**Background**

Overhead line operators hang conductors from towers on strings of disc suspension insulators. Each unit has a ball below and a socket above, so a string is built to suit its voltage and a bad unit is changed alone. We need a unit for new strings and for one-for-one replacement in existing ones, in areas of ordinary pollution. We make insulators and line fittings. We have machining, wire-forming, forging, pressing, ceramic, coating, foundry and assembly shops, and suppliers of glass, polymers, rubber and standard hardware.

**Goals**

- Carry a rated failing load of 70 kN, and a 35 kN routine proof load without permanent set.
- Work at 11 kV, 50 Hz. Withstand 70 kV dry, 40 kV wet and 100 kV lightning impulse.
- Flash over outside before puncturing; puncture voltage at least 110 kV.
- Keep holding the conductor if the disc is broken.
- Lock the coupling when the string goes slack, with at least 1.5 mm of overlap on the smallest permitted ball. The lock stays captive and moves with 25 to 250 N from a hand tool.
- Weigh no more than 6 kg.

**Constraints**

- Volume: 500,000 a year.
- String dimensions, IEC 60305 class U70BL: spacing 146 mm, nominal disc diameter 255 mm, creepage at least 295 mm.
- Ball, IEC 60120 size 16: 31.8 to 33.3 mm across, 12.1 to 13.4 mm high, shank 15.8 to 17 mm.
- Socket, size 16A: neck 19.2 to 20.8 mm, mouth 14.5 to 16.1 mm high, room at least 34.5 mm across and 21.6 mm high.
- A unit must come out sideways from a slack string.
- Outdoors for its whole life, −40 to 60 °C, in rain. No water may stand on it or in the socket.

The designer's answer:

### What 70 kN and 146 mm leave room for

The pull runs from the socket, through an insulating body, to the ball. The conductor's current does not pass through the unit. Three cases set the sizes: 70 kN at failure, 35 kN on every unit at proof, and a slack string, where only the lock keeps the ball in.

The spacing is short. Socket and ball take much of it, so the insulating body has to share its length with the metal that grips it.

### Choosing the load path and the disc

| Choice | Taken | Alternative, and why it loses |
|---|---|---|
| Load path | Pin inside a hollow head, cap outside it, both wedged | Straight ceramic core in tension. At an assumed 30 MPa it needs 70,000 / 30 = 2,333 mm², a 55 mm bar. Two 49 mm grips end to end plus 31 mm for the socket leave 17 mm of the spacing, and one crack drops the line |
| Body | Porcelain | Toughened glass. It works, but a body pressed on a solid plunger cannot have a hole that widens inward |
| Grip | Cement | Shrink or ground fit. Fired sizes stray by up to 3%, or 2.4 mm on an 80 mm head |
| Underside | Ribs | Plain. About 110 mm over the top and 115 mm back to the pin gives 225 mm of creepage; 295 is needed |
| Lock | Captive spring clip | Cross pin with a loose retainer, which can be dropped from the tower |

### A head held between two wedges

The porcelain head is 80 mm across near its closed end and 72 mm at its root. Its blind hole also widens inward, from 39 to 45 mm. The cap's bore narrows from 92 to 86 mm at the lip, and the buried end of the pin flares from 16.3 to 30 mm. Under load, lip and flare squeeze the cement against the head, so the porcelain between them is mainly compressed. If the shed breaks, the head stays trapped.

The wall between cap and pin is 15.6 mm at its thinnest and 19 mm at the crown. At 110 kV the mean field is 110 / 15.6 = 7.1 kV/mm.

The outer cement is 3 to 9 mm thick. A head 3% oversize still passes the lip with 1.8 mm a side. Grit fired onto the porcelain keys the cement. Bitumen on the mating faces lets the metal slide and takes up thermal movement: iron outgrows porcelain by about 5 × 10⁻⁶ per K, and over 92 mm and 100 K that is 0.05 mm.

### Holding the spacing with a fired part in the stack

Pin and cap each stop on a 3 mm cork pad. From ball to seat the stack is 90.2 pin up to its pad's face + 3 cork + 19 porcelain + 3 cork + 30.8 cap = 146 mm. Only 19 mm of it is fired, so a 3% error moves the spacing by 0.6 mm.

### Creepage, rain and the next unit's boss

Two long ribs on 195 and 147 mm circles and a short one on 80 mm bring the surface path to 340 mm. The top falls away from the head's root at 5° or more. The cap's rim stands 3.6 mm clear of the glaze, which drains the joint and vents it during cementing.

The ribs also limit the cap. The largest ball needs about 34 mm of sideways travel to clear the socket's lips. The inner rib, whose inner face is at 69 mm radius, then passes the 32 mm radius boss below with about 3 mm to spare. The boss therefore stays at 64 mm unless that rib moves out.

### A cap that must not spread

The lip leans 14°. With friction of 0.15 (8.5°), the hoop force at 70 kN is 70,000 / tan 22.8° / 2π = 26.5 kN. The thick rim has about 100 mm² of section, so it carries 265 MPa against a yield of 310 MPa. Carried straight down without the rim's thickening, the wall would have about 57 mm² and see 465 MPa.

Above the rim the wall drops to 4.5 mm. Thickening the bell's side by 5 mm would add about π × 100 × 50 × 5 mm³ of iron, or 0.56 kg, nearly all that is left under the mass limit.

### Locking without loose parts

The seat lies 7.1 mm above the mouth's roof, so a loaded ball cannot leave. When the string is slack, a W-shaped clip of 1.5 × 5.5 mm wire lies under the ball. The smallest ball resting on it still overlaps the roof by 5.5 + 12.1 − 15.3 = 2.3 mm.

The clip slides 30 mm through a window opposite the mouth. Its humps, 20.5 mm wide, squeeze through jambs 16 mm apart. Its 23 mm feet cannot follow, and hooked tips stop it leaving by the mouth. The window's sill is lower than the socket floor, so water runs out.

### Making half a million

| Piece | Material | Process | What it asks of the shape |
|---|---|---|---|
| Shell | Porcelain | Plastic clay formed and turned, glazed, gritted, fired | Round about one axis, generous radii, no closed hollow |
| Cap | Ductile iron GJS-450-10 | Sand cast on two cores, hot-dip galvanised | Parting through axis and window, drafted boss and mouth face, rounded openings |
| Pin | Steel C45 | Drop forged, quenched and tempered, galvanised | Parting along the axis, domed ends, blended sections |
| Inner and outer cement | Portland mortar | Dosed and cured | Level free faces |
| Two pads | Cork | Die cut from sheet | Plain discs of stock thickness |
| Clip | Stainless steel 304, half-hard | Wire bending | One section, inside radii of at least one thickness |

Turning the pin from 33 mm bar would cut away about two thirds of the steel, so forging dies pay at this volume. Cork sheet and flat wire are bought in.

### Order of assembly

1. Stick the head pad on the shell.
2. Dose mortar into the upturned cap and press the head in until its pad meets the crown.
3. Stick the second pad in the hole, dose mortar and sink the centred pin onto it.
4. Wash the free faces level and cure.
5. Push the clip in through the mouth, eye first, until its tips snap over the jambs.
6. Proof-load and flashover-test every unit.

### Check against the brief

| Target | Verdict |
|---|---|
| Failing load 70 kN | Missed by estimate: twice the socket's proof stress is 560 to 620 MPa, above the iron's tensile strength of 450. A stronger socket has to be worked out, then tested. Pin shank: 70,000 / 209 mm² = 335 MPa, against a yield of about 430 |
| No set at 35 kN | To be tested. The socket is estimated at 280 to 310 MPa against a yield of 310 |
| 11 kV working; 70 kV dry, 40 kV wet, 100 kV impulse | To be tested |
| Puncture 110 kV, after flashover | To be tested |
| Holds with a broken disc | To be tested |
| Lock overlap 1.5 mm | Met at the nominal mouth, 2.3 mm; a mouth at the 16.1 mm limit would leave only 1.4, so castings must be held to 16 mm |
| Lock force 25 to 250 N, captive | To be tested; estimated at about 60 N, and 170 N with rough zinc |
| Mass 6 kg | Met as drawn, 5.4 kg; to be worked out again with the thicker boss |
| 500,000 a year | Processes suit it; not costed |
| Spacing 146 mm | Met at nominal |
| Disc 255 mm | Met at nominal; 3% firing scatter would be 7.6 mm, so shrinkage needs control |
| Creepage 295 mm | Met, 340 mm |
| Ball size 16 | Met: 32.3 across, 12.8 high, shank 16.3; zinc adds about 0.17 |
| Socket 16A | Met: neck 20.2, mouth 15.2, room 35.5 by 22.4; zinc takes off about 0.17 |
| Sideways removal | Met at nominal, about 3 mm between rib and boss; a shell fired 3% small would leave about 1 mm |
| −40 to 60 °C | To be tested by thermal cycling |
| Whole life outdoors | Not shown: how long about 0.085 mm of zinc a face lasts has to be worked out from the corrosion rate along the line |
| No standing water | Met: sloped shed, open rim gap, draining window |

**Weak spots.** The socket has little margin at proof load and falls short at 70 kN, and the rib above leaves little room for a larger boss. The boss must get a thicker wall, worked out for both 35 and 70 kN, with the mouth's face left where it is; the inner rib must move out and the clip lengthen by as much, and the iron comes out of the 0.6 kg left. The model below still has the 64 mm boss, the old rib circle and the short clip, and cap, shell and clip cannot be released until all three are redrawn. The mortar under the pin's flare carries 70,000 / 504 mm² = 139 MPa before friction helps. That is more than plain mortar bears. It is confined between pin and porcelain, but what this adds has to be worked out before release, and the flare widened if it falls short; samples must then prove it. The clip is too stiff for fingers and has to be drawn all the way with a tool.

design.py (build123d, millimetres) builds the pieces and their assembly, and ends with product, the parts list, where each made piece names the folder of its shop programs. Its other words: bodies: what moves as one, the first standing still; joins: how the copies of a body hold; joints: a tree, each at 0 in the pose drawn; holds_by: the pair that keeps a setting, or hand, or load; stops: copies that meet at the end of a range; followers: pushed along until they touch; order: each copy with the way it comes from, and how far; show: about six seconds of the product at work; stands: false if it is held, hung or bolted down; mounted: what a wall, door or bench holds; in_place: wound, tied or threaded where it sits; limbs: a latch, tab or flap that bends as part of its piece; carries: the load of its use; yearly: how many are made in a year; spec: the ratings, loads, sizes and flows of such a product; tools: tool points with their payload; unit: two parts of one bought reducer or screw.

FILE: design.py
"""Cap-and-pin porcelain suspension disc insulator, IEC 60305 U70BL."""
from math import acos, cos, degrees, radians, sin, sqrt, tan

from build123d import *


# All pieces share one axis, z, which runs from the shed's rim plane toward the cap.
# A section is a row of rounds (r, z, radius) joined by tangents: + turns left, - right, 0 is a corner.
SHED_D, SPACING = 255, 146

# Porcelain shell
RIM_R, RIB_R = 7, 4.3
OUTER_RIB_D, INNER_RIB_D, SHORT_RIB_D = 195, 147, 80
SHOULDER_X, SHOULDER_Z, SHOULDER_R = 88, -1, 40
ROOT_Z, HEAD_TOP, HOLE_TOP = 51.5, 115, 96  # the shed falls away from the head's root
ROOT_R, HEAD_R, HOLE_R = 6, 18, 8
HEAD = [(0, HEAD_TOP, 0), (22, HEAD_TOP - HEAD_R, -HEAD_R), (42, ROOT_Z + ROOT_R, ROOT_R)]  # dovetailed
SHED = [(65, -11, -60), (SHOULDER_X, SHOULDER_Z, -SHOULDER_R), (SHED_D / 2 - RIM_R, RIM_R, -RIM_R)]
RIBS = [(107.5, 14, 5), (OUTER_RIB_D / 2, 5, -RIB_R), (85, 26, 6), (INNER_RIB_D / 2, 6.5, -RIB_R),
        (55, 28, 9), (SHORT_RIB_D / 2, 31, -5)]
HOLE = [(29.5, 35, 4), (25.5, 46, -6), (14.5, HOLE_TOP - HOLE_R, HOLE_R), (0, HOLE_TOP, 0)]  # dovetailed

# Cushions and cement. Grit on the porcelain keys the cement; bitumen on grit and zinc lets it give and slide
PAD_D, HEAD_PAD_D, PAD_T = 24, 40, 3  # pin and cap each stop on a cork pad, which sets the spacing
RIM_GAP = 3.5  # open air between iron and glaze, which drains and takes up the head's scatter
CEMENT_Z = 47  # free face of the inner cement

# Pin; its ball is IEC 60120 size 16, a lens of two spheres, 32.3 across, in mid-tolerance once galvanised
SHANK_D, BALL_H, BALL_END = 16.3, 12.8, -10
BEARING_R, END_R, EDGE_R = 23, 50, 3
FLARE_D, FLARE_H, FLARE_R = 32, 22, 30  # buried head, which wedges in the cement
PIN_TOP = HOLE_TOP - PAD_T

# Cap
CAP_Z, CAP_TOP, BELL_TOP = ROOT_Z + RIM_GAP, 155, HEAD_TOP + PAD_T
BOSS_D, BOSS_R, BELL_D, BELL_R = 64, 16, 100, 34
HOOP_D, HOOP_H, HOOP_R = 110, 10, 3  # thick rim against spreading
LIP_D = 86  # hooks under the cement
SEAM_R, SEAM_H, CAST_R = 2.5, 0.6, 1  # parting seam; rounded edges of the openings
DRAFT, CROWN_H = 2, 1  # the mouth's face and the boss's top draw from the sand
CAP = [(0, CAP_TOP + CROWN_H, 0), (BOSS_D / 2 - BOSS_R, CAP_TOP - BOSS_R, -BOSS_R), (40, 127.5, 7),
       (BELL_D / 2 - BELL_R, 92.5, -BELL_R), (66, 76, 16),
       *[(HOOP_D / 2 - HOOP_R, CAP_Z + z, -HOOP_R) for z in (HOOP_H - HOOP_R, HOOP_R)], (0, CAP_Z, 0)]
BELL = [(0, BELL_TOP, 0), (22, BELL_TOP - 22, -22), (36, 68, -10), (LIP_D / 2, CAP_Z, 0), (0, CAP_Z, 0)]

# Socket, IEC 60120 size 16A: mouth toward -x, window toward +x, heights on the axis above its floor
NECK_W, ROOM_D, ROOM_H, MOUTH_H = 20.2, 35.5, 22.4, 15.2
MOUTH_R, SILL_H = 3.5, 0.1  # the mouth has the ball's outline, so its bottom rises to each side
NECK_FLARE = 12  # lets the shank tilt
FACE_X, FACE_R = -21, 18  # the lips end here: the next ball is free before its ribs reach the boss
SEAT_Z = BALL_END + BALL_H + SPACING
FLOOR_Z = SEAT_Z - ROOM_H

# The clip's way runs level with the floor, between two jambs, to the window; WAY lists x, width and height
WINDOW_X, WINDOW_W, WINDOW_H, WINDOW_R = 28.5, 17, 10.5, 2.5
GUIDE_X, GUIDE_W, GUIDE_H = 22, 30.5, 7  # takes the drawn clip's feet, clear of the ball
JAMB_X, JAMB_GAP, JAMB_R, LEAD_IN = 23, 16, 1.3, 50
WINDOW_Z = FLOOR_Z + GUIDE_H / 2
WAY = [*[(x, GUIDE_W, GUIDE_H) for x in (0, GUIDE_X)], *[(x, WINDOW_W, WINDOW_H) for x in (WINDOW_X, BELL_D / 2)]]
JAMB = Vector(JAMB_X, JAMB_GAP / 2 + JAMB_R)
RAMP = JAMB + Vector(-GUIDE_W / 2, -JAMB_R).rotate(Axis.Z, -LEAD_IN)
JAMB_LINE = [(RAMP.X, RAMP.Y, 0), (JAMB.X, JAMB.Y, JAMB_R), (JAMB.X + 3, 10, -1.5), (BOSS_D / 2, 11, 0)]

# W clip, of the section of IEC 60372 size 16A, drawn locked. LEG is the middle line of one half
CLIP_T, CLIP_W, CLIP_R = 1.5, 5.5, 1.5
EYE_X, EYE_D, STEM_GAP = 28.5, 5, 0.5  # the eye ends flush with the boss, with room for pliers or a hook
FOOT_X, FOOT_W = -12, 23  # the feet reach under the ball, and keep the drawn clip captive
WAIST_X, WAIST_W = -6.5, 15  # the jambs lie here when it is drawn
HUMP_X, HUMP_W = 18.4, 20.5  # the jambs squeeze the humps as it unlocks
TIP_L, TIP_ANGLE = 0.5, 80  # the tips hook behind the jambs, so it cannot leave by the mouth
LEG_FREE = 3.5  # each outer leg is bent so many degrees wider than it sits, and presses on its jamb
CLIP_TRAVEL = 30
MID_R, OUT_R = CLIP_R + CLIP_T / 2, CLIP_R + CLIP_T
NOTCH = Vector(JAMB_X, JAMB_GAP / 2 + CLIP_R)
TIP = NOTCH + Vector(TIP_L, -MID_R).rotate(Axis.Z, TIP_ANGLE)
LEG = [*[(x, STEM_GAP / 2 + OUT_R, -MID_R) for x in (EYE_X - EYE_D, FOOT_X + 2)],
       (FOOT_X, FOOT_W / 2 - OUT_R, -MID_R), (WAIST_X, WAIST_W / 2 + CLIP_R, MID_R),
       (HUMP_X, HUMP_W / 2 - OUT_R, -MID_R), (NOTCH.X, NOTCH.Y, MID_R), (TIP.X, TIP.Y, 0)]
CLIP_LINE = [*[(x, -y, r) for x, y, r in reversed(LEG)], (EYE_X, 0, (EYE_D + CLIP_T) / 2), *LEG]

TILT = 37.57
LIFT = SHOULDER_X * cos(radians(TILT)) + SHOULDER_Z * sin(radians(TILT)) + SHOULDER_R
LYING = Location((0, 0, LIFT), (0, -90 - TILT, 0))


def tangents(rounds):
    """The straight run from each round to the next, as its two ends."""
    runs = []
    for (*a, ra), (*b, rb) in zip(rounds, rounds[1:]):
        span = Vector(b) - Vector(a)
        left = span.normalized().rotate(Axis.Z, degrees(acos((rb - ra) / span.length)))
        runs.append((Vector(a) - left * ra, Vector(b) - left * rb))
    return runs


def contour(rounds):
    """Lines and arcs along a row of rounds, from its first corner to its last."""
    runs = tangents(rounds)
    with BuildLine() as path:
        for (start, end), (onward, _) in zip(runs, runs[1:]):
            Line(start, end)
            if end != onward:
                TangentArc(end, onward, tangent=end - start)
        Line(*runs[-1])
    return path.wire()


def turned(rounds):
    """A section that begins and ends on the axis, revolved."""
    with BuildPart() as body:
        with BuildSketch(Plane.YZ):
            make_face(contour(rounds + rounds[:1]).edges())
        revolve(axis=Axis.Z)
    return body.part


def make_shell():
    return turned(HEAD + SHED + RIBS + HOLE)


def lens(end, height, edge):
    """Half the section of a ball, or of the mouth that passes it."""
    with BuildSketch() as half:
        with Locations((0, end + END_R)):
            Circle(END_R)
        with Locations((0, end + height - BEARING_R)):
            Circle(BEARING_R, mode=Mode.INTERSECT)
        split(bisect_by=Plane.YZ)
        fillet(half.vertices().sort_by(Axis.X)[-1], edge)
    return half.sketch


def necked(room):
    """Half a section of the socket, with the flared neck that rises from it."""
    throat, top = SEAT_Z + 1, CAP_TOP + 10
    flare = NECK_W / 2 + (top - throat) * tan(radians(NECK_FLARE))
    with BuildSketch() as half:
        add(room)
        Polygon((0, WINDOW_Z), (NECK_W / 2, WINDOW_Z), (NECK_W / 2, throat), (flare, top), (0, top), align=None)
        fillet(half.vertices().filter_by(lambda v: abs(v.X - NECK_W / 2) < 0.1), EDGE_R)
    return half.sketch


def socket():
    """The hollow in the boss, run out through mouth, neck and window."""
    with BuildSketch() as room:  # the ball's room, under its spherical seat
        with BuildLine():
            wall = (ROOM_D / 2, SEAT_Z - BEARING_R + sqrt(BEARING_R**2 - ROOM_D**2 / 4))
            RadiusArc((0, SEAT_Z), wall, BEARING_R)
            Polyline(wall, (ROOM_D / 2, FLOOR_Z), (0, FLOOR_Z), (0, SEAT_Z))
        make_face()
        fillet(room.vertices().sort_by_distance(wall)[0], EDGE_R)
    with BuildPart() as hollow:
        for x, width, height in WAY:  # the clip's way and the window
            with BuildSketch(Plane.YZ.offset(x)), Locations((0, WINDOW_Z)):
                RectangleRounded(width, height, WINDOW_R)
        loft(ruled=True)
        with BuildSketch(Plane.XY.offset(WINDOW_Z)):  # jambs
            make_face(contour(JAMB_LINE + JAMB_LINE[:1]).edges())
            mirror(about=Plane.XZ)
        extrude(amount=GUIDE_H, both=True, mode=Mode.SUBTRACT)
        with BuildSketch(Plane.YZ):  # ball room
            add(necked(room.sketch))
        revolve(axis=Axis.Z)
        with BuildSketch(Plane.YZ):  # T-shaped mouth
            add(necked(lens(FLOOR_Z + SILL_H, MOUTH_H, MOUTH_R)))
            mirror(about=Plane.YZ)
        extrude(amount=-BELL_D / 2)
    return hollow.part


def cap_body():
    """Bell and boss, with the boss cut back round the mouth."""
    with BuildPart() as body:
        add(turned(CAP))
        with BuildSketch(Plane.XZ), Locations((FACE_X, FLOOR_Z - 1)):
            RectangleRounded(BELL_D, BELL_D, FACE_R, align=(Align.MAX, Align.MIN))
        extrude(amount=BELL_D / 2, both=True, taper=-DRAFT, mode=Mode.SUBTRACT)
        fillet(body.edges(Select.NEW), EDGE_R)
    return body.part


def seams():
    """The low ridge that the mould's parting leaves down each side of the bell."""
    top = WINDOW_Z - WINDOW_H / 2 - CAST_R
    path = Plane.XZ * Wire(contour(CAP).edges().filter_by_position(Axis.Y, CAP_Z + HOOP_H, top))
    with BuildPart() as ridges:
        with BuildSketch(Plane(path @ 0, x_dir=(0, 1, 0), z_dir=path % 0)), Locations((0, SEAM_H - SEAM_R)):
            Circle(SEAM_R)
        sweep(path=path)
        split(bisect_by=Plane.YZ.offset((HOOP_D - SEAM_H) / 2), keep=Keep.BOTTOM)  # runs out at the hoop
        mirror(about=Plane.YZ)
    return ridges.part


def make_cap():
    with BuildPart() as cap:
        add(cap_body())
        add(socket(), mode=Mode.SUBTRACT)
        fillet(cap.edges(Select.NEW), CAST_R)
        add(seams())
        add(turned(BELL), mode=Mode.SUBTRACT)
    return cap.part


def make_pin():
    dome_centre = PIN_TOP - sqrt(END_R**2 - PAD_D**2 / 4)  # the domed head sinks into the cork
    ball_z = BALL_END + BALL_H / 2
    with BuildPart() as pin:
        with BuildSketch(Plane.XZ) as half:
            add(lens(BALL_END, BALL_H, EDGE_R))
            with BuildLine():
                dome = RadiusArc(*[(r, dome_centre + sqrt(END_R**2 - r**2)) for r in (0, FLARE_D / 2)], END_R)
                Polyline(dome @ 1, (SHANK_D / 2, PIN_TOP - FLARE_H), (SHANK_D / 2, ball_z), (0, ball_z), dome @ 0)
            make_face()
            *_, neck, root, head = half.vertices().filter_by(lambda v: v.X > 1).sort_by(Axis.Y)
            fillet([neck, head], EDGE_R)
            fillet(half.vertices().sort_by_distance(root)[0], FLARE_R)
        revolve(axis=Axis.Z)
    return pin.part


def make_pad(diameter=PAD_D, z=PIN_TOP):
    with BuildPart() as pad:
        with BuildSketch(Plane.XY.offset(z)):
            Circle(diameter / 2)
        extrude(amount=PAD_T)
    return pad.part


def make_head_pad():
    return make_pad(HEAD_PAD_D, HEAD_TOP)


def make_outer_cement():
    with BuildPart() as cement:
        add(turned(BELL))
        add([turned([*HEAD, *SHED, (0, 0, 0)]), make_head_pad()], mode=Mode.SUBTRACT)
    return cement.part


def make_inner_cement():
    with BuildPart() as cement:
        add(turned([(0, 0, 0), *HOLE]))
        split(bisect_by=Plane.XY.offset(CEMENT_Z))
        add([make_pin(), make_pad()], mode=Mode.SUBTRACT)
    return cement.part


def make_clip():
    path = Pos(0, 0, WINDOW_Z) * contour(CLIP_LINE)
    with BuildPart() as clip:
        with BuildSketch(Plane(path @ 0, x_dir=(0, 0, 1), z_dir=path % 0)):
            Rectangle(CLIP_W, CLIP_T)
        sweep(path=path)
    return clip.part


if __name__ == "__main__":
    assembly = Compound(children=[
        LYING * make_shell(),  # Shell-1
        LYING * make_cap(),  # Cap-1
        LYING * make_pin(),  # Pin-1
        LYING * make_outer_cement(),  # Outer cement-1
        LYING * make_inner_cement(),  # Inner cement-1
        LYING * make_pad(),  # Pad-1
        LYING * make_head_pad(),  # Head pad-1
        LYING * make_clip(),  # Clip-1
    ])

AXES = Plane(LYING)
TO_CAP, TO_WINDOW = AXES.z_dir, AXES.x_dir
GUIDE = AXES.from_local_coords((JAMB_X, 0, WINDOW_Z))
LEGS = {"left leg": 1, "right leg": -1}
product = {
    "name": "Cap-and-pin porcelain suspension disc insulator, 70 kN",
    "yearly": 500000,
    "pieces": {
        "Shell": {"folder": "shell", "material": "porcelain", "finish": "white porcelain"},
        "Cap": {"folder": "cap", "material": "ductile iron", "finish": "zinc steel"},  # GJS-450-10
        "Pin": {"folder": "pin", "material": "steel C45", "finish": "#6e7173 zinc steel"},
        "Outer cement": {"folder": "outer_cement", "material": "cement", "finish": "grey cement"},
        "Inner cement": {"folder": "inner_cement", "material": "cement", "finish": "grey cement"},
        "Pad": {"folder": "pad", "material": "cork", "finish": "cork"},
        "Head pad": {"folder": "head_pad", "material": "cork", "finish": "cork"},
        "Clip": {"folder": "clip", "material": "stainless steel 304", "finish": "stainless steel"},
    },
    "bodies": {"unit": ["Cap-1"], "clip": ["Clip-1"]},
    # The mortar holds by wedging between flare, dovetails and lip, and by keying into grit, not as glue
    "joins": [["Outer cement-1", "Cap-1", "glue"], ["Outer cement-1", "Shell-1", "glue"],
              ["Inner cement-1", "Shell-1", "glue"], ["Inner cement-1", "Pin-1", "glue"],
              ["Pad-1", "Shell-1", "glue"], ["Head pad-1", "Shell-1", "glue"]],
    "joints": [{"name": "unlock", "type": "slide", "on": "unit", "moves": "clip", "at": GUIDE, "axis": TO_WINDOW,
                "range": [0, CLIP_TRAVEL], "holds_by": ["left leg", "Cap-1"]}],
    "stops": [{"joint": "unlock", "at": 0, "between": ["Clip-1", "Cap-1"]},
              {"joint": "unlock", "at": CLIP_TRAVEL, "between": ["left leg", "Cap-1"]}],
    "limbs": [{"name": name, "of": "Clip-1", "range": [0, 5], "axis": -side * TO_CAP,
               "at": AXES.from_local_coords((FOOT_X, side * (FOOT_W - CLIP_T) / 2, WINDOW_Z)),
               "box": [[x, side * NOTCH.Y + reach, WINDOW_Z + reach] for x, reach in ((FOOT_X, -4), (EYE_X, 4))]}
              for name, side in LEGS.items()],
    "followers": [{"joint": name, "between": [name, "Cap-1"], "toward": -1} for name in LEGS],
    "order": [
        {"put": ["Shell-1"]},
        {"put": ["Head pad-1"], "from": TO_CAP, "travel": 20},
        {"put": ["Cap-1"], "from": TO_CAP, "travel": 70},
        # The mortar is dosed into the upturned cap and rises round the head; the rim gap vents it
        {"put": ["Outer cement-1"], "in_place": "poured"},
        {"put": ["Pad-1"], "from": -TO_CAP, "travel": 100},
        {"put": ["Pin-1"], "from": -TO_CAP, "travel": 110},
        # The mortar is dosed first, and the pin sinks into it from a centring tube
        {"put": ["Inner cement-1"], "in_place": "poured"},
        # The clip is pushed eye first through the mouth, until its tips snap over the jambs
        {"put": ["Clip-1"], "path": [TO_CAP * (GUIDE_H - CLIP_W) / 2, -70 * TO_WINDOW]},
    ],
    "show": [{"move": {"unlock": CLIP_TRAVEL}, "seconds": 3}, {"move": {"unlock": 0}, "seconds": 3}],
    "stands": False,
    "mounted": ["Cap-1"],  # hangs, free to swing, on the ball of the unit above
    "carries": [{"on": ["Pin-1"], "newtons": 70000, "way": -TO_CAP}],  # rated failing load; proof load is half
    "spec": {
        "mates": [["Pin-1", "ball 16", AXES.from_local_coords((0, 0, BALL_END + BALL_H)), TO_CAP],
                  ["Cap-1", "socket 16", AXES.from_local_coords((0, 0, SEAT_Z)), TO_CAP]],
        "swap": {"pull": TO_WINDOW, "grip": "Shell-1", "release": "unlock", "live": False, "tools": True},
        "volts": 11000, "hz": 50, "bil_kv": 100, "grams": 5400, "use": "outdoor", "celsius": [-40, 60],
    },
}
